We rent material-handling equipment to factories and warehouses, where it is knocked, dragged and returned dirty. We need a self-driving, laser-navigating load carrier that moves crates between stations indoors, with a screen on which staff give it jobs.

1. Carry 300 kg as stacks of 600 × 400 mm crates, about 600 mm tall, with their weight up to 50 mm off centre lengthwise. The load surface may be 300 mm high at most.
2. Fit within 950 × 560 × 1,400 mm (length, width, height), turn on the spot within a 1.1 m circle, and weigh no more than 135 kg.
3. Drive at 1 m/s loaded. Start on and drive up dry 1 in 12 ramps, forwards and backwards, and roll over 8 mm door sills.
4. Work 8 hours on one 24 V charge, with 30% of the time driving loaded, 30% driving empty and 40% standing.
5. Charge itself at our existing docks. Their two contacts are centred 66 and 86 mm above the floor, the upper one positive. A hand charger must work too.
6. Withstand mopped, gritty floors, and drinks spilled on the load surface.
7. Work among people. It must cut its drive when its front or rear touches something, and have a stop control within reach of someone standing and of someone kneeling in front.
8. Let one person push it aside with a flat battery.
9. Have the screen's middle 1.0 to 1.3 m up. A 400 N pull at the top, fore or aft, with the load on, must leave no bend.
10. Let one person change the battery on site with hand tools, lifting no more than 15 kg at a time.
11. We need 200 a year. The maker is a plate and sheet-metal shop with machining and painting. Steel moulds are possible only for parts up to 350 mm long, and two fitters do the final assembly.

The designer's answer:

### What a loaded ramp asks

I allow 120 kg for the machine, so 420 kg rolls and weighs 4,120 N. A 1 in 12 ramp takes 342 N, rolling at an assumed 2% takes 82 N, and starting at 0.3 m/s² takes 126 N. That makes 550 N, or 550 × 0.075 / 2 = 20.6 N·m at each of two 150 mm wheels.

### Grip, empty and loaded

Two driven wheels steer by their difference in speed. An axle between the rear casters, 274 mm behind the middle, would swing the screen's corners round a 1.49 m circle. With the axle in the middle the circle is 0.95 m. Four casters then stand at the corners, and the question is how to keep the drive wheels on the floor.

| Drive wheels | At the brief's limits | Result |
|---|---|---|
| Rigid in the frame | At a ramp's foot they hang about 11 mm clear | no drive |
| Pressed down by springs | 550 N at a friction of 0.4 needs 1,375 N, but the empty machine weighs 1,177 N | springs lift it off its casters |
| On rockers with the rear casters | The load itself presses them down | chosen |

Each rocker pivots 110 mm behind the axle, with its caster's swivel 164 mm further back. The wheel takes 164/274 = 60% of the pivot's load. The pivots bear 274/384 = 71% of a centred weight, so the drive wheels carry 43%, or 1,770 N. The ramp's foot and crest use 3.5 of the 4 degrees that the rubber stops allow each way.

The 20 mm pivot pin is a cantilever. The caster pushes up almost at its root, so the wheel's 886 N, 63 mm out, sets the bending: 56 N·m, and on level ground 56,000 / 785 mm³ = 71 MPa in C45. Sills, a caster swung outward and the notch at the pin's shoulder add to that and have to be worked out.

### The drive in half the width

A direct-drive wheel motor would need 16 times the torque of the 1.27 N·m servo chosen here. Motor, brake, encoder and 20:1 planetary reducer lie in line on the axle.

| Link | Needed at the wheel | Given |
|---|---|---|
| Motor | 20.6 N·m | 1.27 × 20 × 0.9 = 22.9 rated, 46 peak |
| Reducer | 20.6 N·m | 44 rated, 70 peak |
| Brake, holding on the ramp | 12.8 N·m | 2 × 20 = 40 |
| Speed | 1 m/s | 3,000 / 20 = 150 rpm, 1.18 m/s |

The wheel has its own double-row 3205 bearing, whose middle is 3 mm from the tyre's, so the reducer's shaft carries torque and hardly any weight. The rockers need no motor.

### Seeing all round under a low deck

One scanner at the front would be blind behind, and one above the load would miss low obstacles. Two scanners stand at opposite corners and look out through a 25 mm gap between shell and deck skirt. The deck's six posts stand inside a narrower neck, out of their view.

The deck is 12 mm aluminium with its face at 270 mm. Behind the mast it offers 674 × 468 mm for the crates. With its gutter it weighs about 11 kg. The same plate in steel would weigh about 30 kg and break the lifting limit. The skirts stay on the chassis when the deck comes off.

### A mast that gets pulled

The screen's middle is at 1,010 mm, on an aluminium tube. With the head 140 mm higher, a side push of 1,177 N × 159 / 1,246 mm = 150 N at its top would tip the empty machine; here it takes 1,177 × 159 / 1,106 = 169 N. Two 10 mm steel cheeks reach from a bolted foot, over the neck and under the deck, into the tube. Their arms are 31 mm deep: 400 N × 0.87 m / (2 × 10 × 31² / 6 mm³) = 109 MPa, against 235 for S235. Steel stays inside the head carry the screen, and take the pull from the plastic mouldings down to the mast.

### Water, cables and power

A sheet-steel tunnel covers the drives, and a bent guard stands between each caster and the electrics. A gutter under the deck's hand slot drains outside the neck. The drives' cables run straight through the pivot axis between clips on arm and frame, so they bend only 4 degrees over 60 mm.

The 24 V, 30 Ah battery has a 60 A fuse on its plus terminal and a main switch on the rear panel. Copper strips match the dock, and a socket takes the hand charger; each inlet has its own diode. Two stop buttons and the front and rear safety edges open a relay that drops the drives' supply and closes the brakes. A small standby pack opens the brakes for pushing while the head's stop is latched and its green button is held.

### Materials and processes at 200 a year

| Pieces | Material | Process, and what it asks |
|---|---|---|
| Base plates, walls, bulkheads, top plate | S235, 6 and 10 mm | laser; tabs in slots locate the welded plates |
| Rocker arms | S235, 12 mm | laser; drive and pivot seats bored in one set-up |
| Tunnel, wells, rails, neck, panels | DC01, 2 to 3 mm | laser, bend or roll |
| Pins and shafts | C45 | turned; related seats in one chucking |
| Motor housings, carriers, hubs, wheel caps | 6061-T6 | turned |
| Deck, gutter | 5052-H32, 12 and 4 mm | laser; deck edges routed, gutter bent |
| Skirts, ledges, mast foot, cheeks | S235, 4 to 10 mm | laser; skirts rolled |
| Mast | 6063-T6 | extruded, then machined front and back |
| Shell | ABS, 3 mm | vacuum-formed, with 1° draft; too long for a steel mould |
| Arch trims, head mouldings | ABS | injection-moulded; under 350 mm |
| Tyres | polyurethane (TPU) | moulded into holes in the hub's rim |
| Light lens | acrylic, 2 mm | laser, bent hot |

Casters, bearings, motor parts, reducers, brakes, sensors and most electrics are bought.

### Building it, and getting the battery out

The welded frame takes the arms from the sides, then casters, rails, switchgear and cables. The top plate follows with scanners, posts and neck, then panels, shell and bumpers. Electronics tray and battery go in from above. The mast is wired on the bench and goes on with four screws and one plug. Skirts and deck come last.

To change the battery, one person removes six deck screws, the deck, a lid that weighs 4.5 kg with its two posts, the fuse and a strap, then lifts out 7.2 kg.

### Check against the brief

1. **Load:** met for deck size and height. Strength under 300 kg is to be tested, with an estimated 30 MPa in the deck. With the weight 50 mm back, the common centre is 36 mm behind the axle, still 74 mm ahead of the pivots. Starting up the ramp takes about 0.4 m × (0.083 + 0.031) = 46 mm of that, so the nose stays down; a hard stop in reverse may lift it until the rockers meet their stops, and whether the loose crates then stay on must be worked out.
2. **Size and mass:** met, at 852 × 506 × 1,130 mm, a 950 mm circle and 120 kg.
3. **Driving:** speed and torque met. Backing up the ramp leaves an estimated 615 N of grip at a friction of 0.4 with a centred load, against the 550 N that a start needs, and slightly too little with its weight 50 mm forward: to be tested. The driver must therefore be set, which it isn't yet, to start in reverse at no more than 0.1 m/s²: 342 + 82 + 42 = 466 N, with about 520 N of grip left. Sills are to be tested; 8 mm tilts a rocker 1.7 degrees. From rest against one, the front casters need 1,180 N × 23.2 / 29.5 = 928 N, above the 0.4 × 1,770 = 708 N of grip, so larger wheels, or backing off for a run-up, must be worked out.
4. **Eight hours:** to be tested. 730 Wh / (45 + 0.3 × 109 + 0.3 × 37 W) = 8.2 h, with little in hand, nothing for ramps or the battery's ageing, and too little for the certified scanners asked for below.
5. **Charging:** contact heights and polarity met, with strips centred at 66 and 86 mm, the upper one positive. They lie 9 mm inside the bumper's face, so docking is to be tested. The rear edges and stop field asked for below must let the machine reach the dock: the edges no further out than the bumper, the field shortened at a creep. The main switch must be on. The hand charger has its socket, but its plug and voltage, like the docks' voltage, must be asked of the buyer.
6. **Water:** to be tested. The speaker grilles in the base plate are open downwards and need a waterproof membrane, which isn't in the model yet.
7. **Stops:** missed for touch. Both stop controls are within reach, 1,126 and 130 mm up, but touch is sensed only from 25 to 50 mm above the floor. Higher up it is missed, and the screen overhangs the front bumper by 66 mm. Shell, skirt, mast and screen need safety edges too, on the same relay; the length limit leaves 98 mm for them. Their depth, their leads and their way past lights, buttons and cameras have to be worked out.
8. **Pushing:** to be tested. The drag of motors and reducers turned from the wheel isn't known.
9. **Screen and mast:** height met. The pull is to be tested, above all on the head's plastic top, the cheeks' inner corners and the top plate under the foot. Pulled aft with 400 N, the machine may lift its front casters until the rockers meet their stops.
10. **Battery:** met; the heaviest lift is 11 kg.
11. **Volume and tooling:** mould limit met, with 280 mm at most; assembly time not costed, and to be worked out for two fitters at 200 a year.

**Weak spots**

- After a touch at 1 m/s, an estimated 580 N of braking needs 420 / (2 × 580) = 0.36 m, far more than the bumper's 22 mm depth. The scanners report to the computer, not to the safety relay, so they are no certified protection for people. Certified safety scanners on that relay must replace them, looking out under 200 mm, lower than the present gap, to see someone lying, with stop fields longer than the way of reaction and braking, also down a ramp, and a restart of their own once the field is clear. They are about 80 mm tall against 40, and draw at least 4 W more together where eight hours leave only 2 W spare, so the corners must be redrawn and the battery must grow.
- The 280 mm round each drive wheel has no safety edge. The new scanners' fields must cover it when the machine turns.
- At a friction of 0.3, as on a wet ramp, 1,770 N gives only 531 N of grip, too little for a 550 N start. The brief asks only for dry ramps, so mopped ones must dry first.
- Empty, a side push above about 170 N at the head would tip the machine. The wheels must stand wider, by up to 54 mm, and frame, rockers and outline have to be worked out anew for that: with the tipping line 27 mm further out, that gives 1,177 N × 186 / 1,106 mm = 198 N. The 15 kg that the mass limit leaves make it 223 N at most; whether that holds a leaning person is to be tested.
- With the load 100 mm forward, a hard stop on an uneven floor may put an estimated 290 kg on one front caster, which is rated for 300; the brief allows only half that offset.

The model below has none of these cures yet. I hold back its release for the edges, the scanners with their battery and the wider stance.

design.py (build123d, millimetres) builds the pieces and their assembly, and ends with product, the parts list, where each made piece names the folder of its shop programs. Its other words: bodies: what moves as one, the first standing still; joins: how the copies of a body hold; joints: a tree, each at 0 in the pose drawn; stops: copies that meet at the end of a range; couples: gears, screws, belts and cables; rolls: how it runs on the floor; cables: drawn only; order: each copy with the way it comes from, and how far; show: about six seconds of the product at work; along: threaded on before the wire is fixed; carries: the load of its use; yearly: how many are made in a year; spec: the ratings, loads, sizes and flows of such a product; drives: what moves each axis; tools: tool points with their payload. Part 1 of 5:

FILE: design.py
"""XBOT a 300 kg laser SLAM carrier. x runs across it, the mast end faces -y, the drive axle stands over the origin."""

import functools
import math

from build123d import *


# ---- Outline, shell and bumper ----
HALF_W, HALF_L = 236, 376  # the shell at its rim
CUT_ANGLE = 35  # the corners are cut off at this angle to the sides
BODY_PLAN = (HALF_W, HALF_L, 88, 56)  # half width, half length, length of the corner cut, radius at its two ends
NECK_PLAN = (176, 292, 57, 30)
CLEARANCE, BUMPER_TOP, BUMPER_OUT, BUMPER_R = 25, 50, 17, 8
SHELL_Z, EAVE_Z, ROOF_Z, SLOPE_W, EAVE_R, SHELL_T = 51, 168, 198, 53, 8, 3
ROOF_R, ROOF_INNER_R, BOSS_BLEND = 4, 2, 1
DRAFT, HEAD_DRAFT = 1, 0.7  # degrees on the shell's wall, which shrinks away from its hollow tool, and on the mouldings
NECK_GAP = 3  # the shell lifts off over the neck and its screws
COVER_HOLE = 5  # for M4, so that a cover can be set to even gaps
SHELL_SCREWS = [(250, 154), (250, 59), (266, 59)]  # y, z at each corner
NOTCH_R, FRONT_NOTCH_Z = 10, 160
REAR_NOTCH_W, REAR_NOTCH_Z = 200, 150  # for the charging panel
SCANNERS = [(-176, -298), (176, 298)]
SCANNER_D, SCANNER_H, SCANNER_PCD, SCANNER_BOSS_D, SCANNER_HOLE_D = 44, 40, 28, 57, 46
ARCH_Z, ARCH_IN, ARCH_OUT, ARCH_CUT, LINER_T, LINER_X, TRIM_X = 82, 78, 95, 81, 2.5, 228, 245
TRIM_SCREW, TRIM_FOOT_Y, TRIM_FOOT_SCREW = (84.5, 110), 140, (118, 38)
TRIM_SEAT_X, TRIM_FOOT_SEAT_X = 241, 244
TRIM_BOSS_D, TRIM_FOOT_BOSS_D, TRIM_INNER_R = 9.8, 12.4, 1.25  # inside the trim

# ---- Front panel; u runs along a corner's flat, from its side end ----
PANEL_IN, PANEL_T, PANEL_U, RIM_W = 3, 2, 1, 9
PANEL_Y, PANEL_TOP = HALF_L - PANEL_IN, FRONT_NOTCH_Z - 0.5
PANEL_SCREW_X, PANEL_SCREW_Z, PANEL_CORNER_U, PANEL_CORNER_SLOT, RIM_SCREW_Z = 87, 62, 26, 14, 155
LIGHT_Z, LIGHT_H, LIGHT_END_H, LIGHT_END_U = 84, 14, 24, (28, 44, 52, 59)
LENS_T, LED_T = 2, 3
LENS_LAP, LENS_TAPE = 4, 0.5  # foam tape along its two long edges holds the lens on the panel, and takes up their unlike expansion
LENS_IN = PANEL_IN + PANEL_T + LENS_TAPE
BUTTON_XS, BUTTON_Z, STOP_X, EYE_Z, EYE_D = (-91, -65), 130, 83, 139, 13
SLOT_W, SLOT_H, SLOT_Z, HOOD_DEPTH, HOOD_W = 90, 18, 69, 4, 80
POD_U, POD_Z, POD_TURN, POD_L, POD_W, POD_H = 25, 133, 32, 28, 13, 9
POD_LEAN, RANGE_D, RANGE_L, POD_SLOT, POD_SLOT_Y = 30, 6, 11, (15, 8), -3  # the sensor leans out, to see the floor beyond the bumper
DEPTH_TILT, DEPTH_Y, DEPTH_SIZE, DEPTH_SCREW_X = 20, -362, (90, 25, 25), 22.5
BRACKET_W, BRACKET_T, BRACKET_SCREWS = 64, 2, [(-20, -321), (20, -321)]

# ---- Rear panel ----
REAR_SCREW_Z, SOCKET_X, SOCKET_Z = 138, 38, 122
SWITCH_SIZE, SWITCH_NECK, SWITCH_KNOB, KNOB_SCREW_SEAT = (44, 44, 36), 7, (34, 9), 10
BLOCK_SIZE, BLOCK_Z, BLOCK_SCREW_X = (136, 40, 10), 76, 60
STRIP_SIZE, STRIP_PITCH, STRIP_SUNK, STRIP_SCREW_X = (100, 12, 6), 20, 5, 35
STRIP_POCKET = (STRIP_SIZE[0] + 0.8, STRIP_SIZE[1] + 0.8, 4.4)
STUD_H, STUD_THREAD, STUD_HOLE, LOCK_WASHER_T = 10, 5, 9, 0.9  # a brass stud on each strip takes its ring terminal
RING_TERMINAL_HOLE = 4.3  # hole in the ring
RING_TERMINAL_B = 8.5  # ring's outer diameter
RING_TERMINAL_T = 0.8  # ring thickness
RING_TERMINAL_F = 7.8  # from the stud's axis to the sleeve
RING_TERMINAL_H = 10.5  # sleeve length
RING_TERMINAL_BARREL = 4.0  # barrel's outer diameter; its bore is BARREL - 2 T
RING_TERMINAL_BARRELL = 4.8  # barrel length
RING_TERMINAL_SLEEVE = 4.9  # sleeve diameter before crimping

# ---- Frame ----
RAIL_IN, RAIL_T, RAIL_TOP, RAIL_END, TAB_REACH = PANEL_IN + PANEL_T, 2.5, 70, 102, 26
RAIL_X, RAIL_Y = HALF_W - RAIL_IN, HALF_L - RAIL_IN
RAIL_BOLTS = [(-215, 160), (-40, 355), (40, 355), (215, 160)]
BASE_Z, BASE_T = CLEARANCE + RAIL_T, 6
FLOOR_Z = BASE_Z + BASE_T
BASE_IN, BAY_X, BAY_FRONT, BAY_BACK, BAY_TOP = RAIL_IN + RAIL_T + 0.3, 151, -44, 69, 124  # the two base plates back the rails; the drives swing in the bay between them
WALL_X, WALL_T, FRAME_Y, BULKHEAD_T = 135, 10, 204, 10
WALL_MID = WALL_X + WALL_T / 2
BULKHEAD_TOP, BULKHEAD_PROP = 150, 60  # the signal cables cross on both sides of the prop under the top plate
BULKHEAD_WINDOW, BULKHEAD_WINDOW_Z = (124, 58), 87
TAB_L, TAB_DEPTH, TAB_PLAY, WALL_TAB_Y = 40, 5, 0.2, 145  # tabs in slots locate the frame's plates for welding
DOWEL_D, DOWEL_L, DOWEL_Y, POST_DOWEL_R = 5, 12, 120, 13
TOP_Z, TOP_T = 182, 10
TOP_FACE = TOP_Z + TOP_T
TOP_SCREW_YS, LID_SCREW_YS = (-228, -205, -46, 50, 185), (-172, -100)
LID_SIZE, LID_Y, LID_GAP = (300, 135), -123, 0.5
OPENING_X, OPENING_END, TONGUE = 126, 190, (62, 135)  # the service opening, and the tongue in it that carries the rear posts
CASTER_X, CASTER_Y, CASTER_H, CASTER_D, CASTER_W, CASTER_TRAIL, CASTER_BOLTS = 145, 274, 100, 75, 40, 25, (40, 30)
CASTER_ROOM, SHELF_SIZE = 140, (104, 84, 8)
GUARD_T, TUNNEL_Z, WELL_X, WELL_Z = 3, 127, 72, 130  # a tunnel over the drives and a well round each caster keep the floor's water and grit from the electrics
TUNNEL_TOP = TUNNEL_Z + GUARD_T
TUNNEL_SLOT, SEAL_SIZE = (136, 26), (150, 20, 8)  # the drives' plugs pass the slot; two foam strips close it round their cables

RATIO, AXLE_Z = 20, 75
MOTOR_D, MOTOR_BACK, MOTOR_FACE, TIE_PCD, MOTOR_PCD, MOTOR_SPIGOT = 82, 48, 99, 76, 70, 50  # a 60 mm servo flange
REDUCER_D, REDUCER_L, REDUCER_SPIGOT, REDUCER_PCD, REDUCER_SHAFT = 60, 84, 40, 52, 35  # a two-stage 60 mm planetary, with its motor adapter
REDUCER_FACE = MOTOR_FACE + REDUCER_L
ARM_T, ARM_RECESS, ARM_RECESS_D = 12, 6, REDUCER_D + 1
ARM_X = REDUCER_FACE - ARM_RECESS
CARRIER_Z, CARRIER_FLANGE, CARRIER_PCD, CARRIER_POCKET = ARM_X + ARM_T, 8, 84, (10.5, 3.2)
WHEEL_BEARING_Z, WHEEL_BEARING_W, SHAFT_FLANGE_Z = 195, 20.6, 221  # a double-row 3205
WHEEL_BEARING_END = WHEEL_BEARING_Z + WHEEL_BEARING_W
WHEEL_D, RIM_D, TYRE_Z, TYRE_W, RIM_KEY = 2 * AXLE_Z, 130, 191, 35, (12, 6, 3)  # count, diameter and depth of the holes that key the tread
WEB_Z, HUB_FACE, HUB_Z, HUB_SEAT, HUB_PCD, CAP_PCD, CAP_SEAT, CAP_FACE = 224, 231, 228, 235, 46, 108, 233.5, 245
STATOR_D, STACK_Z, STACK_L, ROTOR_BORE = 70, 62, 18, 40
FRONT_BEARING_Z, REAR_BEARING_Z, END_CAP_Z, COVER_Z, COVER_D = 86, 44, 41, 5, 68
BRAKE_D, BRAKE_BORE, BRAKE_Z, BRAKE_PCD, PILOT_L = 56, 20, 21, 48, 1.5  # pilots centre the brake on the end cap, and the encoder in the brake
ENCODER_D, ENCODER_Z, ENCODER_PCD, ENCODER_HUB_Z, SET_SCREW_Z = 38, 11, 29, 7.6, 9.2
MOTOR_CABLE_Z, ENCODER_CABLE_Z, DRIVE_CABLE_D, CABLE_BUSH_D, HALL_HOLE, HALL_HOLE_D = 56, 15, 9, 12, (0, 30), 5
K5, N7, SLIP, FLOAT = 0.005, 0.01, 0.01, 0.07  # on a radius: interference of journals and of seats, play of sliding fits, and that in which the carrier lines up with the reducer
KEYS = {"motor": (5, 12, 111, 14), "brake": (3, 10, 33, 10)}  # DIN 6885 A: width, length, z of its middle, shaft

# ---- Suspension: on each side an arm rocks between the drive wheel and the rear caster, and gives the wheel 60% of what its pivot bears ----
PIVOT_Y, PIVOT_Z, SWING = 110, AXLE_Z, 4  # 7.7 up and down at the wheel, 11.4 at the caster; the foot and the crest of a 5 degree ramp take 3.7 degrees
PIVOT_D, PIVOT_SEAT_D, PIVOT_PCD, BUSH_D, BUSH_L, BUSH_FLANGE = 20, 24, 44, 23, 16.5, 1.5
BOSS_X, BOSS_D, BOSS_SEAT_D, BOSS_L = 147.3, 45, 40, 50  # the pin's shoulder stands 0.7 clear of the wall, so that a thick plate can't clamp the bush
PIN_END = BOSS_X + BOSS_L + BUSH_FLANGE + 0.2
LUG_W, LUG_TONGUE, LUG_THICK = 36, (10, 24), 10
ARM_FOOT_L, ARM_TAB_L, ARM_RELIEF = 44, 28, 8  # the foot stands on the caster's shelf, between its bolts
BUFFER_D, BUFFER_FACE_D, BUFFER_H, BUFFER_STUD, BUMP_X, BUMP_Y, DROOP_Y = 30, 26, 20, 8, 164, -50, -120
SWING_SIN, SWING_COS = math.sin(math.radians(SWING)), math.cos(math.radians(SWING))
BUMP_LUG_TOP = PIVOT_Z + (TOP_Z - PIVOT_Z - (PIVOT_Y - BUMP_Y + BUFFER_FACE_D / 2) * SWING_SIN) / SWING_COS - BUFFER_H
TAIL_Z = PIVOT_Z + (PIVOT_Y - DROOP_Y + BUFFER_FACE_D / 2) * SWING_SIN + (FLOOR_Z + BUFFER_H - PIVOT_Z) * SWING_COS
DROOP_STOPS = [(side * (ARM_X + ARM_T / 2), DROOP_Y) for side in (1, -1)]

# ---- Cable clips: the drives' cables run straight through the pivots' axis, from a clip on the arm to one on the frame ----
P_CLIP_W, P_CLIP_T, P_CLIP_LINER, P_CLIP_BEND, P_CLIP_HOLE, P_CLIP_WIDE = 12, 0.8, 1.5, 1.5, 5.3, 14.4
P_CLIPS = {9: (13, 19, 5.03, 283), 6: (11.5, 17.5, 4, 275)}  # by cable: from its axis to the screw and to the legs' end, the liner's straight run and its arc
P_CLIP_UNDER, P_CLIP_SEAT = P_CLIP_T + P_CLIP_LINER, 2 * P_CLIP_T + 0.2  # the heights of the cable's underside and of the screw's head
CABLE_BAR_Y, CABLE_BAR_T, CABLE_BAR_H, CABLE_BAR_TAB, CABLE_BAR_END = 56, 10, 22, 16, 8
CABLE_BAR_TOP = AXLE_Z - DRIVE_CABLE_D / 2 - P_CLIP_UNDER
CLIP_PILLAR_Y, CLIP_PILLAR_H = 130, 35
DRIVE_SOCKET_Z = FLOOR_Z + CLIP_PILLAR_H + P_CLIP_UNDER + DRIVE_CABLE_D / 2
LEAD_D, LEAD_X, LEAD_CLIP_Y, LEAD_HOLE_D = 6, 14, 45, 16  # the battery's two leads, over the tunnel and through the rear bulkhead
LEAD_Z = TUNNEL_TOP + P_CLIP_UNDER + LEAD_D / 2

# ---- Neck, deck and mast ----
NECK_T, NECK_H, CLIP_T, CLIP_W, CLIP_LEG, CLIP_SCREW, CLIP_U = 2, 31, 2.5, 20, 28, 19, 23
NECK_SCREW_Z = TOP_FACE + NECK_H / 2
DECK_Z, DECK_T, DECK_IN, DECK_EDGE, SKIRT_IN, SKIRT_T, SKIRT_H, SKIRT_END = 258, 12, 2, 2, 7, 4, 34, 67
DECK_CHAMFER = 0.5  # on its lower edge and both rims of its hand slot
LEDGE_T, LEDGE_X, LEDGE_END, LEDGE_Y, LEDGE_PILLAR_H = 6, 180, 90, 252, 45  # the skirts stay on the chassis when the deck is lifted off
LEDGE_SCREWS = [(105, -270), (162, 60), (105, 270)]
SKIRT_Z = TOP_FACE + LEDGE_PILLAR_H + LEDGE_T / 2  # its middle
POST_D, SIDE_POSTS, POSTS = 40, [(154, -18), (-154, -18)], [(108, -86), (-108, -86), (39, 160), (-39, 160)]
HAND_SLOT, HAND_SLOT_Y, DECK_NOTCH_W, DECK_NOTCH_Y = (104, 38), -190, 172, -300
GUTTER_SIZE, GUTTER_Y, GUTTER_T = (380, 56, 30), -186, 4  # under the hand slot; it sheds spills outside the neck
MAST_W, MAST_FRONT, MAST_BACK, MAST_BOW, MAST_R, MAST_T = 152, -378, -324, 180, 25, 3
MAST_Z, MAST_TOP, MAST_SCREW_X, MAST_PAD_Y = 224, 868, 37.5, -367
MAST_BOLT_Z, MAST_SCREW_ZS, MAST_BOLT_SEAT, MAST_SCREW_SEAT = 243, (290, 848), -369.5, -372.5
MAST_EYE_Z, MAST_EYE_D, MAST_EYE_SCREW_X = 756, 15, 18
CHEEK_T, CHEEK_ARM_TOP, CHEEK_TOP, CHEEK_PLAY, MAST_NOTCH_W = 10, 256, 440, 0.3, 100  # the cheeks reach up the tube, and are screwed to both of its walls
MAST_REAR_PAD_Y, MAST_REAR_SCREW_ZS = -329, (275, 350, 425)
MAST_NOTCH_H = CHEEK_ARM_TOP + 0.5 - MAST_Z
FOOT_SIZE, FOOT_Y, FOOT_BOLTS, FOOT_WINDOW = (150, 80, 10), -245, (62, 27), 50
INLET_FLANGE, INLET_SCREWS, INLET_CUTOUT, INLET_SUNK, INLET_SHROUD = (48, 48, 3), (18, 19), (38, 22), 5, (46, 24, 15)  # the socket for the mast's plug
PLUG_HOOD, PLUG_EAR_T, PLUG_SCREW_X, PLUG_PINS = (32, 24, 43), 4, 19.5, (28, 16, 8)

# ---- Head ----
HEAD_TOP, HEAD_W, HEAD_T, HEAD_R, HEAD_WALL = 1106, 252, 22, 10, 3  # the screen's frame is a piece apart from the moulded column
HEAD_TIP, LEAN = (-459, 928), 21  # y, z of the screen frame's lower front edge
GLASS, FRAME_TOP_R = (248, 174, 2), 8
SCREEN_BODY, SCREEN_POCKET, SCREEN_WINDOW, SCREEN_SCREWS = (228, 152), (238, 160), (52, 100), (MAST_SCREW_X, MAST_SCREW_X)  # VESA 75
CHIN_Z, CHIN_TOP, CHIN_OUT, CHIN_R, GROOVE_R = 888, 920, 58, 16, 11
BAR_W, BAR_T, BAR_Y = 112, 10, 91  # the light bar starts so far above the middle of the glass
HEAD_LED_SIZE, HEAD_LED_Y = (100, 5, 3), 94.5
HEAD_BUTTON_X, HEAD_BUTTON_Y, HEAD_SCREW = 57, -358, (-348, 989)
HEAD_SEAM = MAST_BACK - MAST_T - 0.6
HEAD_INNER_R, BACK_LUG_R = HEAD_WALL / 2, 1  # the mouth of the moulding is chamfered for the roots of the back's lugs
BACK_GAP = 0.6  # the back's lower edge stands clear of the mast, with its gate's vestige
STAY_NOTCH_W, SHUT_OFF = 88, 4  # the floor's notch widens by so many degrees, at which the mould's halves shut on each other
STAY_T, STAY_BAR, STAY_FOOT_Z, STAY_BACK = 10, 14, 800, -331  # two steel stays carry the screen and the moulding on the mast
HEAD_TAPER = math.tan(math.radians(HEAD_DRAFT))

# ---- Electrics ----
BATTERY_SIZE, BATTERY_Y, BATTERY_BAY, TRAY_T = (210, 135, 120), -119, (110, 45, 32), 2  # its plugs lie in a bay that is open from above
STRAP_SIZE, STRAP_SCREW_X, STRAP_PILLAR_H, PAD_T = (236, 40, 4), 111, 125, 8  # the foam is squeezed to 5
BATTERY_Z = FLOOR_Z + TRAY_T
STRAP_Z = BATTERY_Z + STRAP_PILLAR_H
STRAP_SCREWS = [(side * STRAP_SCREW_X, BATTERY_Y) for side in (1, -1)]
MAIN_FUSE_AT, MAIN_FUSE_SIZE, MAIN_FUSE_BOLT = (LEAD_X, -76), (22, 34, 20), (0, -6, 10)  # bolted on the battery's plus, in that bay
MAIN_FUSE_Z = BATTERY_Z + BATTERY_SIZE[2] - BATTERY_BAY[2]
BATTERY_PLUS = (LEAD_X, MAIN_FUSE_AT[1] + MAIN_FUSE_BOLT[1] - BATTERY_Y)
DRIVER_AT, DRIVER_SIZE, DRIVER_SCREWS = (0, 178), (150, 30, 90), (81, 6)
CONTACTOR_AT, CONTACTOR_SIZE, DIODE_AT, DIODE_SIZE, SWITCHGEAR_SCREW = (30, 232), (52, 34, 40), (-46, 250), (30, 52, 20), 31
STANDBY_AT, STANDBY_SIZE, STANDBY_SCREW_X = (29, 276), (54, 44, 56), 32
FUSE_AT, FUSE_SIZE, FUSE_SCREW_X = (0, 320), (100, 36, 34), 55  # just inside the rear panel, through whose opening the small fuses are changed
SPEAKERS, SPEAKER_SCREW = [(34, -258), (-34, -258)], 21
PILLARS, PILLAR_H = [(side * x, y) for side in (1, -1) for x, y in ((110, 82), (114, 181))], 110
SHELF_Z = FLOOR_Z + PILLAR_H  # the electronics tray's underside
SHELF_FACE = SHELF_Z + TRAY_T
COMPUTER_AT, COMPUTER_SIZE, COMPUTER_SCREWS = (-25, 15), (100, 85, 28), (40, 48)  # it and the relay are screwed down from above
RELAY_AT, RELAY_SIZE, RELAY_SCREW_Y = (57, 15), (45, 85, 28), 48
CONTROL_AT, CONTROL_SIZE, POWER_AT, POWER_SIZE = (-82, 130), (76, 84), (33, 152), (150, 76)
BOARD_T, BOARD_POST, BOARD_EDGE = 1.6, 6, 5
BOARD_Z = SHELF_FACE + BOARD_POST
INNER, MIDDLE, OUTER = 122, 127, 132  # x of the loom's lanes along the side walls, clear of the battery's way out
LOW_ROW, THIN_ROW, MID_ROW, HIGH_ROW, TOP_ROW = 154, 160, 166, 172, 177  # and their heights
UNDER_TRAY, MAST_LANE, SOCKET_H = 104, (-358, 240), 5  # the height of the switchgear's cables; y and z into the mast
TRAY_SLOT, TRAY_SLOT_AT, WALL_SLOT, EDGE_LEAD = (130, 18), (25, 88), (-270, 148), (62, 42)
CONTROL_PLUGS = {"right range": (-23, -35), "power button": (-12, -35), "light strip": (-1, -35), "head light": (8, -35), "safety": (20, -35),
                 "left range": (3.5, -24), "driver": (-1, 35), "supply": (17, 35), "computer": (27, 24)}
POWER_PLUGS = {"control": -48, "computer": -8, "driver": 14, "safety": 36, "screen": 56, "supply": 45}  # x; the supply comes in at the rear edge

EDGE_BREAK = 0.3  # brushed off the cut edges that a hand can meet, before the coat
PITCH = {3: 0.5, 4: 0.7, 5: 0.8, 6: 1, 8: 1.25}
CLEAR = {3: 3.4, 4: 4.5, 5: 5.5, 6: 6.6, 8: 9}
CLINCH = {4: (5.4, 7.9), 5: (6.4, 8.7)}  # hole and body of a self-clinching nut
PANEL_HOLE = {12: 12.4, 16: 16.4, 22: 22.5}  # for switches and sockets, with room for the coat
NOTCH_W, NOTCH_REACH = 3.2, 12.9  # the IEC 60947-5-1 notch that keeps a 22 mm button from turning
NOTCH_AT = (0, NOTCH_REACH - NOTCH_W / 2)
UP, DOWN, FORE, AFT, LEFT, RIGHT = (0, 0, 1), (0, 0, -1), (0, -1, 0), (0, 1, 0), (1, 0, 0), (-1, 0, 0)
ON_FLOOR = (Align.CENTER, Align.CENTER, Align.MIN)
SIDES = (1, -1)  # the robot's left, then its right


# ---- Places ----
def at(origin, z=UP, x=None):
    return Plane(origin, x_dir=x, z_dir=z).location


def circle_of(count, diameter, start=0):
    turns = [math.radians(start + 360 * k / count) for k in range(count)]
    return [(diameter / 2 * math.cos(a), diameter / 2 * math.sin(a)) for a in turns]


def four(x, y, centre=(0, 0)):
    return [(centre[0] + a * x, centre[1] + b * y) for b in (-1, 1) for a in (1, -1)]


def pair(x, y=0, centre=(0, 0)):
    return [(centre[0] + a * x, centre[1] + a * y) for a in (1, -1)]


def level(points, z, way=UP):
    return [at((x, y, z), way) for x, y in points]


def on_corner(side, end, inset, u, z, outline=BODY_PLAN):
    """A place on a corner's flat: z points out of it, y up."""
    w, length, cut, r = outline
    a = math.radians(CUT_ANGLE)
    x = w - r + (r - inset) * math.cos(a) - u * math.sin(a)
    y = length - cut - r * math.tan(a / 2) + (r - inset) * math.sin(a) + u * math.cos(a)
    out = Vector(side * math.cos(a), end * math.sin(a), 0)
    return at((side * x, end * y, z), out, Vector(UP).cross(out))


def on_front(x, z, out=0):
    return at((x, -PANEL_Y - out, z), FORE, (1, 0, 0))


def on_rear(x, z, out=0):
    return at((x, PANEL_Y + out, z), AFT, (-1, 0, 0))


def upright(x):
    """For a plate that is drawn in y and z."""
    return at((x, 0, 0), (1, 0, 0), AFT)


def shell_x(z):
    return HALF_W - (z - SHELL_Z) * math.tan(math.radians(DRAFT))


def head_top(y):
    return HEAD_TOP + (y - HEAD_BUTTON_Y) * HEAD_TAPER


def on_head(x):
    return at((x, HEAD_BUTTON_Y, HEAD_TOP), (0, -HEAD_TAPER, 1), (1, 0, 0))


def tilted(origin, angle):
    return Plane(origin, (1, 0, 0), (0, -math.cos(math.radians(angle)), math.sin(math.radians(angle))))


def board_holes(size, centre=(0, 0)):
    return four(size[0] / 2 - BOARD_EDGE, size[1] / 2 - BOARD_EDGE, centre)


DRIVES = [at((0, 0, AXLE_Z), (side, 0, 0), AFT) for side in SIDES]
PIVOTS = [Pos(0, PIVOT_Y, PIVOT_Z - AXLE_Z) * drive for drive in DRIVES]
CASTERS = level(four(CASTER_X, CASTER_Y), CASTER_H)
SCREEN = tilted((0, *HEAD_TIP), LEAN).location * Pos(0, GLASS[1] / 2 + 2, 0)
DEPTH_CAMERA = tilted((0, DEPTH_Y, SLOT_Z), DEPTH_TILT).location
DEPTH_SCREWS = [DEPTH_CAMERA * place for place in level(pair(DEPTH_SCREW_X), -DEPTH_SIZE[2] - BRACKET_T, DOWN)]
PODS = [on_corner(side, -1, PANEL_IN, POD_U, POD_Z) * Rot(0, 0, -side * POD_TURN) for side in SIDES]
RANGE_FACE = at((0, POD_H / 2 * math.tan(math.radians(POD_LEAN)) - POD_L / 2, POD_H / 2), (0, -math.cos(math.radians(POD_LEAN)), math.sin(math.radians(POD_LEAN))), LEFT)
CLIPS = [on_corner(side, end, NECK_T, CLIP_U, TOP_FACE, NECK_PLAN) for side, end in four(1, 1)]
CLIP_FEET = [tuple((clip * Pos(0, 0, -CLIP_SCREW)).position)[:2] for clip in CLIPS]
NECK_SCREWS = [on_corner(side, end, 0, CLIP_U, NECK_SCREW_Z, NECK_PLAN) for side, end in four(1, 1)]
NECK_SCREWS += [at((side * NECK_PLAN[0], y, NECK_SCREW_Z), (side, 0, 0)) for side, (_, y) in zip(SIDES, SIDE_POSTS)]
SHELL_HOLES = [at((side * shell_x(z - 3.8), end * y, z), (side, 0, 0), AFT) for side, end in four(1, 1) for y, z in SHELL_SCREWS]
TRIM_HOLES = [at((side * shell_x(TRIM_SCREW[1]), end * TRIM_SCREW[0], TRIM_SCREW[1]), (side, 0, 0), AFT) for side in SIDES for end in (1, -1)]
PANEL_SCREWS = [*[on_front(side * PANEL_SCREW_X, PANEL_SCREW_Z) for side in SIDES], *[on_corner(side, -1, PANEL_IN, PANEL_CORNER_U, PANEL_SCREW_Z) for side in SIDES]]
RIM_SCREWS = [on_front(side * WALL_MID, RIM_SCREW_Z, PANEL_T) for side in SIDES]
REAR_SCREWS = [(side * PANEL_SCREW_X, z) for z in (PANEL_SCREW_Z, REAR_SCREW_Z) for side in SIDES]
MAST_BOLTS = [at((side * MAST_SCREW_X, MAST_BOLT_SEAT, MAST_BOLT_Z), FORE) for side in SIDES]
MAST_SCREWS = [at((side * MAST_SCREW_X, MAST_SCREW_SEAT, z), FORE) for z in MAST_SCREW_ZS for side in SIDES]
MAST_REAR_SCREWS = [at((side * MAST_SCREW_X, MAST_BACK - 0.02, z), AFT) for z in MAST_REAR_SCREW_ZS for side in SIDES]
MAST_EYE_SCREWS = [at((side * MAST_EYE_SCREW_X, MAST_BACK, MAST_EYE_Z), AFT) for side in SIDES]
HEAD_SCREWS = [at((side * (MAST_W / 2 - (MAST_BACK - HEAD_SCREW[0]) * HEAD_TAPER), *HEAD_SCREW), (side, -HEAD_TAPER, 0)) for side in SIDES]
BACK_INSERTS = [place * Pos(0, 0, -HEAD_WALL - 0.02) for place in HEAD_SCREWS]
SCREEN_BOLTS = [SCREEN * place for place in level(four(*SCREEN_SCREWS), -HEAD_T - HEAD_WALL, DOWN)]
STAY_SCREWS = [place * Pos(0, 0, STAY_BAR) for place in SCREEN_BOLTS]
HEAD_BUTTONS = [on_head(side * HEAD_BUTTON_X) for side in SIDES]
HEAD_DRILLED = [(NOTCH_W, [place * Pos(*NOTCH_AT) for place in HEAD_BUTTONS], 4), (PANEL_HOLE[22], HEAD_BUTTONS, 4), (CLEAR[3], HEAD_SCREWS, 4),
                (CLEAR[4], [place * at((0, 0, -HEAD_WALL), DOWN) for place in SCREEN_BOLTS], 4)]
HEAD_LED = SCREEN * Pos(0, HEAD_LED_Y, -BAR_T - HEAD_LED_SIZE[2])
FRAME_TOP, FRAME_BACK = (Plane(SCREEN.inverse() * place) for place in [at((0, MAST_FRONT, head_top(MAST_FRONT)), way) for way in (UP, AFT)])
BASE_BOLTS = [(x, end * y) for end in (-1, 1) for x, y in RAIL_BOLTS]
TOP_SCREWS = [(side * WALL_MID, y) for side in SIDES for y in TOP_SCREW_YS]
LID_SCREWS = [(side * WALL_MID, y) for side in SIDES for y in LID_SCREW_YS]
WALL_DOWELS, POST_DOWELS = pair(WALL_MID, 0, (0, DOWEL_Y)), [(x - side * POST_DOWEL_R, y) for side, (x, y) in zip(SIDES, SIDE_POSTS)]
SCANNER_SCREWS = [(x + a, y + b) for x, y in SCANNERS for a, b in circle_of(3, SCANNER_PCD, 90)]
FOOT_SCREWS, MAST_SOCKET_SCREWS = four(*FOOT_BOLTS, (0, FOOT_Y)), four(*INLET_SCREWS, (0, FOOT_Y))
MAST_SOCKET, MAST_PLUG = Pos(0, FOOT_Y, TOP_FACE), Pos(0, FOOT_Y, TOP_FACE + INLET_SHROUD[2])
LEDGE_PILLARS = [(side * x, y) for side in SIDES for x, y in LEDGE_SCREWS]
GEAR_SCREWS = [*four(*DRIVER_SCREWS, DRIVER_AT), *pair(SWITCHGEAR_SCREW, 0, CONTACTOR_AT), *pair(0, SWITCHGEAR_SCREW, DIODE_AT), *pair(STANDBY_SCREW_X, 0, STANDBY_AT),
               *pair(FUSE_SCREW_X, 0, FUSE_AT), *[p for c in SPEAKERS for p in pair(SPEAKER_SCREW, SPEAKER_SCREW, c)]]
DRIVE_CLIPS = [at((side * x, y, z), UP, (side * way, 0, 0)) for y, z in ((CABLE_BAR_Y, CABLE_BAR_TOP), (CLIP_PILLAR_Y, FLOOR_Z + CLIP_PILLAR_H))
               for side in SIDES for x, way in ((MOTOR_CABLE_Z, -1), (ENCODER_CABLE_Z, 1))]  # four on the arms, then four on the frame
LEAD_CLIPS = [at((side * LEAD_X, LEAD_CLIP_Y, TUNNEL_TOP), UP, (side, 0, 0)) for side in SIDES]
DRIVE_CLIP_SCREWS, LEAD_CLIP_SCREWS = ([clip * Pos(P_CLIPS[d][0], 0, P_CLIP_SEAT) for clip in clips] for d, clips in ((DRIVE_CABLE_D, DRIVE_CLIPS), (LEAD_D, LEAD_CLIPS)))
CLIP_PILLARS, TUNNEL_NUTS = ([tuple(place.position)[:2] for place in places] for places in (DRIVE_CLIP_SCREWS[4:], LEAD_CLIP_SCREWS))
UNIT_SCREWS = [*four(*COMPUTER_SCREWS, COMPUTER_AT), *pair(0, RELAY_SCREW_Y, RELAY_AT)]
BOARD_POSTS = [*board_holes(CONTROL_SIZE, CONTROL_AT), *board_holes(POWER_SIZE, POWER_AT)]
STRIP_SCREWS, STRIP_CENTRES = four(STRIP_SCREW_X, STRIP_PITCH / 2), pair(0, STRIP_PITCH / 2)
REDUCER_BOLTS, CARRIER_BOLTS, MOTOR_BOLTS = circle_of(4, REDUCER_PCD, 45), circle_of(6, CARRIER_PCD), circle_of(4, MOTOR_PCD, 45)
TIE_BOLTS, BRAKE_BOLTS, ENCODER_BOLTS = circle_of(4, TIE_PCD, 45), circle_of(3, BRAKE_PCD, 60), circle_of(2, ENCODER_PCD, 90)
HUB_BOLTS, CAP_BOLTS, PIVOT_BOLTS = circle_of(6, HUB_PCD, 30), circle_of(5, CAP_PCD, 194), circle_of(4, PIVOT_PCD, 45)
RIM_KEYS = [at((x, y, TYRE_Z + TYRE_W / 2), (x, y, 0)) for x, y in circle_of(RIM_KEY[0], RIM_D)]
STOP_PLACES = [on_front(STOP_X, BUTTON_Z, 1.5), HEAD_BUTTONS[0]]
GREEN_PLACE = HEAD_BUTTONS[1]
SWITCH_PLACE, SOCKET_PLACE, CONTACTS = at((SOCKET_X, PANEL_Y - PANEL_T, SOCKET_Z), FORE, LEFT), on_rear(-SOCKET_X, SOCKET_Z), on_rear(0, BLOCK_Z)
STUDS = [CONTACTS * at((x, y, BLOCK_SIZE[2] - STRIP_SUNK), DOWN, LEFT) for x, y in STRIP_CENTRES]
MAST_CAMERA = at((0, MAST_BACK - MAST_T, MAST_EYE_Z), FORE, (1, 0, 0))
ANTENNAS = [at((x, HEAD_SEAM, 1025), FORE, (1, 0, 0)) for x in (-28, 0, 28)]


def on_top(size, **points):
    return {name: at((x, y, size[2]), UP, (1, 0, 0)) for name, (x, y) in points.items()}


def on_face(size, way, z, inset=0, **points):
    """A row of sockets on an upright face, each at its place along it."""
    along = Vector(AFT if way[0] else LEFT)
    middle = Vector(way[0] * size[0] / 2, way[1] * size[1] / 2, z) - Vector(way) * inset
    return {name: at(middle + along * u, way, along) for name, u in points.items()}


# Each electric unit: its place, and its sockets
LOW_SOCKETS, HIGH_SOCKETS = LOW_ROW - SHELF_FACE, MID_ROW - SHELF_FACE
UNITS = {
    "Battery": (Pos(0, BATTERY_Y, BATTERY_Z), on_face(BATTERY_SIZE, AFT, LEAD_Z - BATTERY_Z, BATTERY_BAY[1], minus=-LEAD_X, bus=-46)),
    "Main fuse": (Pos(*MAIN_FUSE_AT, MAIN_FUSE_Z), on_face(MAIN_FUSE_SIZE, AFT, LEAD_Z - MAIN_FUSE_Z, plus=0)),
    "Main switch": (SWITCH_PLACE, on_top(SWITCH_SIZE, line=(-10, LEAD_Z - SOCKET_Z), load=(-10, SOCKET_Z - LEAD_Z))),
    "Fuse block": (Pos(*FUSE_AT, FLOOR_Z), on_top(FUSE_SIZE, **{name: (LEAD_X * k, -12) for k, name in enumerate(("charger", "back", "minus", "load", "standby", "plus", "branch"), -3)})),
    "Contactor": (Pos(*CONTACTOR_AT, FLOOR_Z), on_top(CONTACTOR_SIZE, line=(-20, 10), load=(-2, -10), coil=(20, 10), mirror=(20, -10))),
    "Servo driver": (Pos(*DRIVER_AT, FLOOR_Z), {
        **on_face(DRIVER_SIZE, FORE, DRIVE_SOCKET_Z - FLOOR_Z, left_motor=MOTOR_CABLE_Z, right_motor=-MOTOR_CABLE_Z, left_encoder=ENCODER_CABLE_Z, right_encoder=-ENCODER_CABLE_Z),
        **on_face(DRIVER_SIZE, FORE, UNDER_TRAY - FLOOR_Z, logic=47, enable=66, bus=-33, battery=-46), **on_face(DRIVER_SIZE, AFT, UNDER_TRAY - FLOOR_Z, plus=28, minus=-28, release=41)}),
    "Charge diodes": (Pos(*DIODE_AT, FLOOR_Z), on_top(DIODE_SIZE, dock_plus=(-8, 18), dock_minus=(-8, -16), socket=(8, -16), out=(4, 6))),
    "Standby pack": (Pos(*STANDBY_AT, FLOOR_Z), on_top(STANDBY_SIZE, charge=(-15, 10), buttons=(20, 10), release=(12, -12))),
    "Computer": (Pos(*COMPUTER_AT, SHELF_FACE), {**on_face(COMPUTER_SIZE, AFT, HIGH_SOCKETS, control=-20, supply=15, rear_scanner=28),
        **on_face(COMPUTER_SIZE, RIGHT, HIGH_SOCKETS, screen=-30, front_camera=-16, depth_camera=-2), **on_face(COMPUTER_SIZE, RIGHT, LOW_SOCKETS, mast_camera=-30, speakers=-16, front_scanner=-2)}),
    "Safety relay": (Pos(*RELAY_AT, SHELF_FACE), {**on_face(RELAY_SIZE, AFT, HIGH_SOCKETS, status=-14, supply=12), **on_face(RELAY_SIZE, AFT, LOW_SOCKETS, enable=12),
        **on_face(RELAY_SIZE, LEFT, HIGH_SOCKETS, head_stop=-30, front_stop=-18, rear_edge=18), **on_face(RELAY_SIZE, LEFT, LOW_SOCKETS, green=-30, reset=-18, front_edge=-6, coil=18, mirror=30)}),
}


# ---- Sketches and cutters that several pieces share ----
def rounded(points):
    """A polygon; a third number at a corner is its radius."""
    with BuildSketch() as shape:
        Polygon(*[p[:2] for p in points], align=None)
        for x, y, r in [p for p in points if len(p) == 3]:
            fillet(shape.vertices().sort_by_distance((x, y, 0))[0], r)
    return shape.sketch if shape.sketch.faces()[0].normal_at().Z > 0 else rounded(points[::-1])


def both_ways(quarter):
    """The corners of an outline that is symmetric in x and y, from those of its first quarter."""
    half = [*quarter, *[(-p[0], *p[1:]) for p in quarter[::-1]]]
    return [*half, *[(-p[0], -p[1], *p[2:]) for p in half]]


@functools.cache
def plan(inset, outline=BODY_PLAN):
    w, length, cut, r = outline
    a = math.radians(CUT_ANGLE)
    w, length, cut, r = w - inset, length - inset, cut - inset * (1 - math.tan(a / 2)), r - inset
    return rounded(both_ways([(w, length - cut, r), (w - cut * math.tan(a), length, r)]))


def band(inset, thickness, outline=BODY_PLAN):
    with BuildSketch() as ring:
        add(plan(inset, outline))
        add(plan(inset + thickness, outline), mode=Mode.SUBTRACT)
    return ring.sketch


def front_band(inset, thickness, u, z0, z1, radius=0):
    """A wall round the front, ending square at u on both corner flats, with a radius at its upper corners."""
    outer, inner = (on_corner(1, -1, depth, u, 0).position for depth in (-20, 30))
    reach = [(outer.X, -HALF_L - 20), (outer.X, outer.Y), (inner.X, inner.Y)]
    with BuildPart() as wall:
        with BuildSketch(Plane.XY.offset(z0)):
            add(band(inset, thickness))
            add(rounded([*reach, *[(-x, y) for x, y in reach[::-1]]]), mode=Mode.INTERSECT)
        extrude(amount=z1 - z0)
        if radius:
            fillet(wall.edges().group_by(Axis.Z)[-1].sort_by(Axis.Y)[-2:], radius)
    return wall.part


def chamfered(profile):
    """A turned outline (r, z); a third number at a corner is its chamfer."""
    points = []
    for k, corner in enumerate(profile):
        here = Vector(*corner[:2])
        ends = [here + (Vector(*p[:2]) - here).normalized() * corner[2] for p in (profile[k - 1], profile[(k + 1) % len(profile)])] if len(corner) == 3 else [here]
        points += [(round(p.X, 3), round(p.Y, 3)) for p in ends]
    return points


def turned(profile):
    with BuildPart() as blank:
        with BuildSketch(Plane.XZ):
            Polygon(*chamfered(profile), align=None)
        revolve(axis=Axis.Z)
    return blank.part


def tube(outer, inner, z0, z1, chamfer=0):
    edge = (chamfer,) if chamfer else ()
    return turned([(inner / 2, z0, *(edge if inner else ())), (outer / 2, z0, *edge), (outer / 2, z1, *edge), (inner / 2, z1, *(edge if inner else ()))])


def ridges(part, angle=15):
    """The edges at which a solid's faces meet in an outside corner of that angle or more."""
    sides = {}
    for face in part.faces():
        for edge in face.edges():
            sides.setdefault(edge, []).append(face.normal_at(edge @ 0.5))
    steps = {edge: normals[0] - normals[-1] for edge, normals in sides.items() if normals[0].get_angle(normals[-1]) > angle}
    return [edge for edge, step in steps.items() if not part.is_inside(edge @ 0.5 + step.normalized() * 0.05)]


def cut_edges(part, thickness):
    """The edges of a sheet piece's cut, on both of its faces."""
    return [edge for edge in ridges(part) if abs(edge.length - thickness) > 0.01]


def drill_depth(size, depth):
    return depth + 2.5 * PITCH[size]


@functools.cache
def blind_thread(size, depth):
    """A tapped hole below z = 0, with the end of its tap drill."""
    core, floor = (size - PITCH[size]) / 2, -drill_depth(size, depth)
    return turned([(0, 0), (size / 2, 0), (size / 2, -depth), (core, -depth), (core, floor), (0, floor - 0.6 * core)])


def blind_hole(diameter, depth):
    """A drilled hole below z = 0, with the drill's point; it starts 1 above, for a curved face."""
    return turned([(0, 1), (diameter / 2, 1), (diameter / 2, -depth), (0, -depth - 0.3 * diameter)])


def notched_hole(diameter):
    with BuildSketch() as hole:
        Circle(diameter / 2)
        Rectangle(NOTCH_W, NOTCH_REACH, align=(Align.CENTER, Align.MIN))
    return hole.sketch


def bent(path, thickness, radius):
    """The section of a bent sheet; path is its face on the right hand of travel."""
    points = [Vector(p) for p in path]
    ways = [(b - a).normalized() for a, b in zip(points, points[1:])]
    lefts = [Vector(-w.Y, w.X) for w in ways]
    near, far = [path[0]], [tuple(points[0] + lefts[0] * thickness)[:2]]
    for k in range(1, len(ways)):
        left_turn = ways[k - 1].cross(ways[k]).Z > 0
        inside = points[k] + (lefts[k - 1] + lefts[k]) * (thickness / (1 + lefts[k - 1].dot(lefts[k])))
        near.append((*path[k], radius + thickness * left_turn))
        far.append((inside.X, inside.Y, radius + thickness * (not left_turn)))
    return rounded([*near, path[-1], tuple(points[-1] + lefts[-1] * thickness)[:2], *far[::-1]])


# ---- Frame ----
def base_threads(end):
    threads = {4: [*GEAR_SCREWS, *BRACKET_SCREWS, *BASE_BOLTS], 5: [*STRAP_SCREWS, *PILLARS, *CLIP_PILLARS], 8: DROOP_STOPS}
    return {size: [(x, y) for x, y in points if end * y > 0] for size, points in threads.items()}


def base_plate(end, brushed):
    """The front (-1) or the rear (1) base plate. Its edge stands back from the bends of the rail's tabs."""
    edge_x, edge_y = RAIL_X - 2 * RAIL_T, RAIL_Y - 2 * RAIL_T
    half = [(BAY_X, BAY_BACK if end > 0 else -BAY_FRONT, 4), (BAY_X, RAIL_END, 10), (edge_x, RAIL_END, 4), (edge_x, HALF_L), (60, HALF_L), (60, edge_y)]
    with BuildPart() as plate:
        with BuildSketch():
            add(plan(BASE_IN))
            add(rounded([(side * x, end * y, *r) for side in SIDES for x, y, *r in half[::side]]), mode=Mode.INTERSECT)
            with Locations(*pair(CASTER_X, 0, (0, end * CASTER_Y))):
                Circle(CASTER_ROOM / 2, mode=Mode.SUBTRACT)
            with Locations(*pair(WALL_MID, 0, (0, end * WALL_TAB_Y))):
                Rectangle(WALL_T + TAB_PLAY, TAB_L + TAB_PLAY, mode=Mode.SUBTRACT)
            with Locations((0, end * (FRAME_Y - BULKHEAD_T / 2))):
                Rectangle(TAB_L + TAB_PLAY, BULKHEAD_T + TAB_PLAY, mode=Mode.SUBTRACT)
            if end < 0:
                with Locations(*SPEAKERS), Locations((0, 0), *circle_of(6, 28, 15)):
                    Circle(3.5, mode=Mode.SUBTRACT)  # speaker grilles
        extrude(amount=BASE_T)
        if brushed:
            chamfer(plate.edges().group_by(Axis.Z)[0], EDGE_BREAK)
        for size, points in base_threads(end).items():
            if points:
                with Locations(*points):
                    Hole(size / 2)
    return plate.part


def make_base_plate(brushed=True):
    return base_plate(-1, brushed)


def make_rear_base_plate(brushed=True):
    return base_plate(1, brushed)


WALL_TOP_THREADS = [at((y, TOP_Z, WALL_T / 2), AFT) for y in TOP_SCREW_YS + LID_SCREW_YS]
WALL_NOSE_THREAD = at((-RAIL_Y, RIM_SCREW_Z, WALL_T / 2), (-1, 0, 0))
WALL_PIVOT_THREADS = [(PIVOT_Y + y, PIVOT_Z + z) for y, z in PIVOT_BOLTS]
WALL_DOWEL_HOLE, DOWEL_HOLE_DEPTH = at((DOWEL_Y, TOP_Z, WALL_T / 2), AFT), DOWEL_L / 2 + 1


def make_side_wall():
    nose_z = CASTER_H + SHELF_SIZE[2]
    with BuildPart() as wall:
        with BuildSketch():
            add(rounded([(-FRAME_Y, FLOOR_Z), (BAY_FRONT, FLOOR_Z), (BAY_FRONT, BAY_TOP, 30), (BAY_BACK, BAY_TOP, 30), (BAY_BACK, FLOOR_Z), (FRAME_Y, FLOOR_Z), (FRAME_Y, WELL_Z, 10),
                         (322, WELL_Z, 3), (322, 140, 5), (250, TOP_Z), (-322, TOP_Z), (-RAIL_Y, PANEL_TOP), (-RAIL_Y, 146), (-326, nose_z), (-FRAME_Y, nose_z, 10)]))
            with Locations(*pair(WALL_TAB_Y, 0, (0, FLOOR_Z)), (-CASTER_Y, nose_z)):
                Rectangle(TAB_L, 2 * TAB_DEPTH)
            with Locations(WALL_SLOT):
                RectangleRounded(48, 34, 12, mode=Mode.SUBTRACT)  # for the corner sensors' cables
        extrude(amount=WALL_T)
        with Locations((PIVOT_Y, PIVOT_Z)):
            Hole(PIVOT_SEAT_D / 2)
        with Locations(*WALL_PIVOT_THREADS):
            Hole(6 / 2)
        with Locations(*WALL_TOP_THREADS):
            add(blind_thread(5, 14), mode=Mode.SUBTRACT)
        with Locations(WALL_NOSE_THREAD):
            add(blind_thread(3, 8), mode=Mode.SUBTRACT)
        with Locations(WALL_DOWEL_HOLE):
            add(blind_hole(DOWEL_D, DOWEL_HOLE_DEPTH), mode=Mode.SUBTRACT)
    return wall.part


def make_bulkhead():
    with BuildPart() as plate:
        with BuildSketch():
            half = [(WALL_X, FLOOR_Z), (WALL_X, BULKHEAD_TOP), (BULKHEAD_PROP, BULKHEAD_TOP, 8), (BULKHEAD_PROP, TOP_Z)]
            add(rounded([*half, *[(-p[0], *p[1:]) for p in half[::-1]]]))
            with Locations((0, FLOOR_Z)):
                Rectangle(TAB_L, 2 * TAB_DEPTH)
            with Locations((0, BULKHEAD_WINDOW_Z)):
                RectangleRounded(*BULKHEAD_WINDOW, 10, mode=Mode.SUBTRACT)
            with Locations(*pair(LEAD_X, 0, (0, LEAD_Z))):
                Circle(LEAD_HOLE_D / 2, mode=Mode.SUBTRACT)
        extrude(amount=BULKHEAD_T)
    return plate.part

def shelf(plate_x, plate_t, tab):
    """A caster's seat, with a slot for the tab of the plate that stands on it."""
    with BuildPart() as seat:
        with BuildSketch():
            RectangleRounded(*SHELF_SIZE[:2], 8)
            with Locations((plate_x + plate_t / 2 - CASTER_X, 0)):
                Rectangle(plate_t + TAB_PLAY, tab + TAB_PLAY, mode=Mode.SUBTRACT)
        extrude(amount=SHELF_SIZE[2])
        with Locations(*four(*CASTER_BOLTS)):
            Hole(8 / 2)
    return seat.part


def make_caster_shelf():
    return shelf(WALL_X, WALL_T, TAB_L)


def make_drive_tunnel():
    with BuildPart() as tunnel:
        with BuildSketch(Plane.YZ):
            add(bent([(BAY_FRONT, FLOOR_Z), (BAY_FRONT, TUNNEL_Z), (BAY_BACK, TUNNEL_Z), (BAY_BACK, FLOOR_Z)], GUARD_T, GUARD_T))
        extrude(amount=WALL_X, both=True)
        with BuildSketch(Plane(at((0, BAY_BACK, AXLE_Z), AFT, LEFT))):
            RectangleRounded(*TUNNEL_SLOT, 6)
        extrude(amount=GUARD_T, mode=Mode.SUBTRACT)
        with Locations(*level(TUNNEL_NUTS, TUNNEL_TOP)):
            Hole(CLINCH[5][0] / 2, GUARD_T)
    return tunnel.part


def make_cable_seal():
    length, height, thickness = SEAL_SIZE
    with BuildPart() as seal:
        with BuildSketch():
            Rectangle(length, height, align=(Align.CENTER, Align.MIN))
            with Locations(*pair(MOTOR_CABLE_Z), *pair(ENCODER_CABLE_Z)):
                Circle(DRIVE_CABLE_D / 2, mode=Mode.SUBTRACT)
        extrude(amount=thickness)
    return seal.part


FRONT_WELL_Z, REAR_WELL_L = CASTER_H + SHELF_SIZE[2] - GUARD_T, RAIL_Y - RAIL_T - 0.5 - FRAME_Y


def well(roof, length):
    """A wall on the base plate, with a roof that reaches over to the side wall; y = 0 is its middle."""
    with BuildPart() as guard:
        with BuildSketch(Plane.XZ):
            add(bent([(WELL_X, FLOOR_Z), (WELL_X, roof), (WALL_X, roof)], GUARD_T, GUARD_T))
        extrude(amount=length / 2, both=True)
    return guard.part


def make_front_well():
    with BuildPart() as guard:
        add(well(FRONT_WELL_Z, 2 * (CASTER_Y - FRAME_Y)))
        with BuildSketch(Plane.XY.offset(FRONT_WELL_Z)):  # its roof lies round the caster's shelf
            with Locations((CASTER_X, 0)):
                RectangleRounded(SHELF_SIZE[0] + 1, SHELF_SIZE[1] + 1, 8)
        extrude(amount=GUARD_T, mode=Mode.SUBTRACT)
    return guard.part


def make_rear_well():
    return well(WELL_Z, REAR_WELL_L)


TOP_THREADS = {4: CLIP_FEET + MAST_SOCKET_SCREWS, 8: FOOT_SCREWS + LEDGE_PILLARS}
TOP_HOLES = {CLEAR[3]: SCANNER_SCREWS, CLEAR[5]: TOP_SCREWS, CLEAR[8]: SIDE_POSTS + POSTS[2:], DOWEL_D + 0.1: WALL_DOWELS + POST_DOWELS}
LID_CLEARANCES = {5: LID_SCREWS, 8: POSTS[:2]}


def make_battery_lid():
    """It lies flush in the top plate, on the side walls, and carries the front posts."""
    with BuildPart() as lid:
        with BuildSketch():
            with Locations((0, LID_Y)):
                RectangleRounded(*LID_SIZE, 5)
        extrude(amount=TOP_T)
        for size, points in LID_CLEARANCES.items():
            with Locations(*points):
                Hole(CLEAR[size] / 2)
    return lid.part


def make_top_plate():
    lid_x, reach = LID_SIZE[0] / 2 + LID_GAP, LID_SIZE[1] / 2 + LID_GAP
    opening = [(lid_x, LID_Y - reach, 5), (lid_x, LID_Y + reach, 5), (OPENING_X, LID_Y + reach, 5), (OPENING_X, OPENING_END, 10), (TONGUE[0], OPENING_END, 10), (*TONGUE, 10)]
    with BuildPart() as plate:
        with BuildSketch():
            add(plan(0, NECK_PLAN))
            for x, y in SCANNERS:  # an ear under each scanner
                with Locations(Pos(x, y) * Rot(0, 0, CUT_ANGLE + 180 * (x > 0))):
                    Circle(SCANNER_D / 2)
                    Rectangle(45, 34, align=(Align.MIN, Align.CENTER))
            with Locations(*SCANNERS):
                Circle(5, mode=Mode.SUBTRACT)
            with Locations((0, FOOT_Y)):
                RectangleRounded(*INLET_CUTOUT, 3, mode=Mode.SUBTRACT)
            add(rounded([*opening, *[(-x, y, r) for x, y, r in opening[::-1]]]), mode=Mode.SUBTRACT)  # warm air leaves here too, and over the neck
        extrude(amount=TOP_T)
        for size, points in (*TOP_THREADS.items(), *TOP_HOLES.items()):
            with Locations(*points):
                Hole(size / 2)
    return plate.part


RAIL_COUNTERSINK, CLINCH_HOLE = 9, CLINCH[4][0]  # ISO 10642 M4; a self-clinching nut M4


def rail_holes(front):
    places = [at((side * RAIL_X, y, z), (side, 0, 0)) for side in SIDES for y, z in (*SHELL_SCREWS, TRIM_FOOT_SCREW)]
    places += [at((x, RAIL_Y, z), AFT) for x, z in REAR_SCREWS[:2 if front else 4]]
    return places + [on_corner(side, 1, RAIL_IN, PANEL_CORNER_U, PANEL_SCREW_Z) for side in SIDES if front]


RAIL_NUTS = [[Rot(0, 0, 180 * front) * place * at((0, 0, -RAIL_T), DOWN) for place in rail_holes(front)] for front in (True, False)]
RAIL_GROMMETS = [at((EDGE_LEAD[0], end * (RAIL_Y - RAIL_T), EDGE_LEAD[1]), (0, -end, 0)) for end in (-1, 1)]


def rail(front, brushed):
    """The rail that carries the bumper, the shell and a panel; drawn at the rear end."""
    tabs = [(at((side * RAIL_X, RAIL_BOLTS[0][1], CLEARANCE), (0, -side, 0), (side, 0, 0)), 50) for side in SIDES] + [(at((0, RAIL_Y, CLEARANCE), (1, 0, 0), AFT), 110)]
    stays = [(at((side * RAIL_X, SHELL_SCREWS[0][0], 0), (-side, 0, 0), (0, -side, 0)), SHELL_SCREWS[0][1]) for side in SIDES]
    stays += [(at((side * PANEL_SCREW_X, RAIL_Y, 0), FORE, (1, 0, 0)), REAR_SCREW_Z) for side in SIDES if not front]
    with BuildPart() as strip:
        with BuildSketch(Plane.XY.offset(CLEARANCE)):
            add(band(RAIL_IN, RAIL_T))
            with Locations((0, RAIL_END)):
                Rectangle(2 * HALF_W, HALF_L, align=(Align.CENTER, Align.MIN), mode=Mode.INTERSECT)
        extrude(amount=RAIL_TOP - CLEARANCE)
        for place, z in stays:
            extrude(place * rounded([(-10, RAIL_TOP), (10, RAIL_TOP), (10, z + 7, 4), (-10, z + 7, 4)]), RAIL_T)
        with Locations((0, RAIL_Y, BUMPER_TOP + 2)):
            Box(124, 20, RAIL_TOP, align=ON_FLOOR, mode=Mode.SUBTRACT)  # for the depth camera or the contacts
        for place, width in tabs:
            with Locations(place):
                Box(10, 16, width + 6, mode=Mode.SUBTRACT)  # bend reliefs
            extrude(place * bent([(-TAB_REACH, 0), (0, 0), (0, 8)], RAIL_T, RAIL_T), width / 2, both=True)
        if brushed:
            chamfer([edge for edge in cut_edges(strip.part, RAIL_T) if abs(edge.center().Z - CLEARANCE) < 0.01], EDGE_BREAK)
        with Locations(*level(RAIL_BOLTS, CLEARANCE, DOWN)):
            CounterSinkHole(CLEAR[4] / 2, RAIL_COUNTERSINK / 2, 4, 90)
        with Locations(*rail_holes(front)):
            Hole(CLINCH_HOLE / 2, 4)
        with Locations(at((-EDGE_LEAD[0] if front else EDGE_LEAD[0], RAIL_Y, EDGE_LEAD[1]), AFT)):
            Hole(6 / 2, 4)  # for the bumper's lead
    return strip.part


def make_front_rail(brushed=True):
    return rail(True, brushed)


def make_rear_rail(brushed=True):
    return rail(False, brushed)


def make_shell_pad():
    spread = SHELL_SCREWS[2][0] - SHELL_SCREWS[1][0]
    with BuildPart() as pad:
        with BuildSketch():
            RectangleRounded(spread + 12, 14, 2)
            with Locations(*pair(spread / 2)):
                Circle(2.5, mode=Mode.SUBTRACT)
        extrude(amount=2)
    return pad.part


# ---- Suspension ----
def make_left_arm():
    """z = 0 is its inner face."""
    belly, keel, tip, seat = AXLE_Z - 49, PIVOT_Z - 30, DROOP_Y - 18, CASTER_H + SHELF_SIZE[2]
    toe, heel = CASTER_Y - ARM_FOOT_L / 2, CASTER_Y + ARM_FOOT_L / 2
    with BuildPart() as arm:
        with BuildSketch():
            add(rounded([(tip, TAIL_Z, 3), (-100, TAIL_Z, 20), (-50, belly, 40), (60, belly, 30), (88, keel, 20), (PIVOT_Y + 40, keel, 30), (toe - 30, seat + ARM_RELIEF, 20),
                         (toe, seat + ARM_RELIEF, 3), (toe, seat), (heel, seat), (heel, seat + 20, 8), (CASTER_Y, BUMP_LUG_TOP, 20), (BUMP_Y - 24, BUMP_LUG_TOP, 6), (tip, TAIL_Z + 20, 8)]))
            with Locations((CASTER_Y, seat)):
                Rectangle(ARM_TAB_L, 2 * TAB_DEPTH)
            with Locations((BUMP_Y, BUMP_LUG_TOP)):
                Rectangle(LUG_TONGUE[1] + TAB_PLAY, 2 * LUG_THICK, mode=Mode.SUBTRACT)
            with Locations((CABLE_BAR_Y, CABLE_BAR_TOP - CABLE_BAR_H / 2)):
                Rectangle(CABLE_BAR_T + TAB_PLAY, CABLE_BAR_TAB + TAB_PLAY, mode=Mode.SUBTRACT)
        extrude(amount=ARM_T)
        with Locations((PIVOT_Y, PIVOT_Z)):
            Hole(BOSS_SEAT_D / 2)
        with Locations(at((0, AXLE_Z, 0), DOWN, LEFT)):
            CounterBoreHole(REDUCER_SPIGOT / 2, ARM_RECESS_D / 2, ARM_RECESS)
            with Locations(*REDUCER_BOLTS):
                Hole(CLEAR[5] / 2)
            with Locations(*CARRIER_BOLTS):
                Hole(6 / 2)
    return arm.part


def make_right_arm():
    with BuildPart() as arm:
        add(make_left_arm())
        mirror(about=Plane.XY.offset(ARM_T / 2), mode=Mode.REPLACE)
    return arm.part
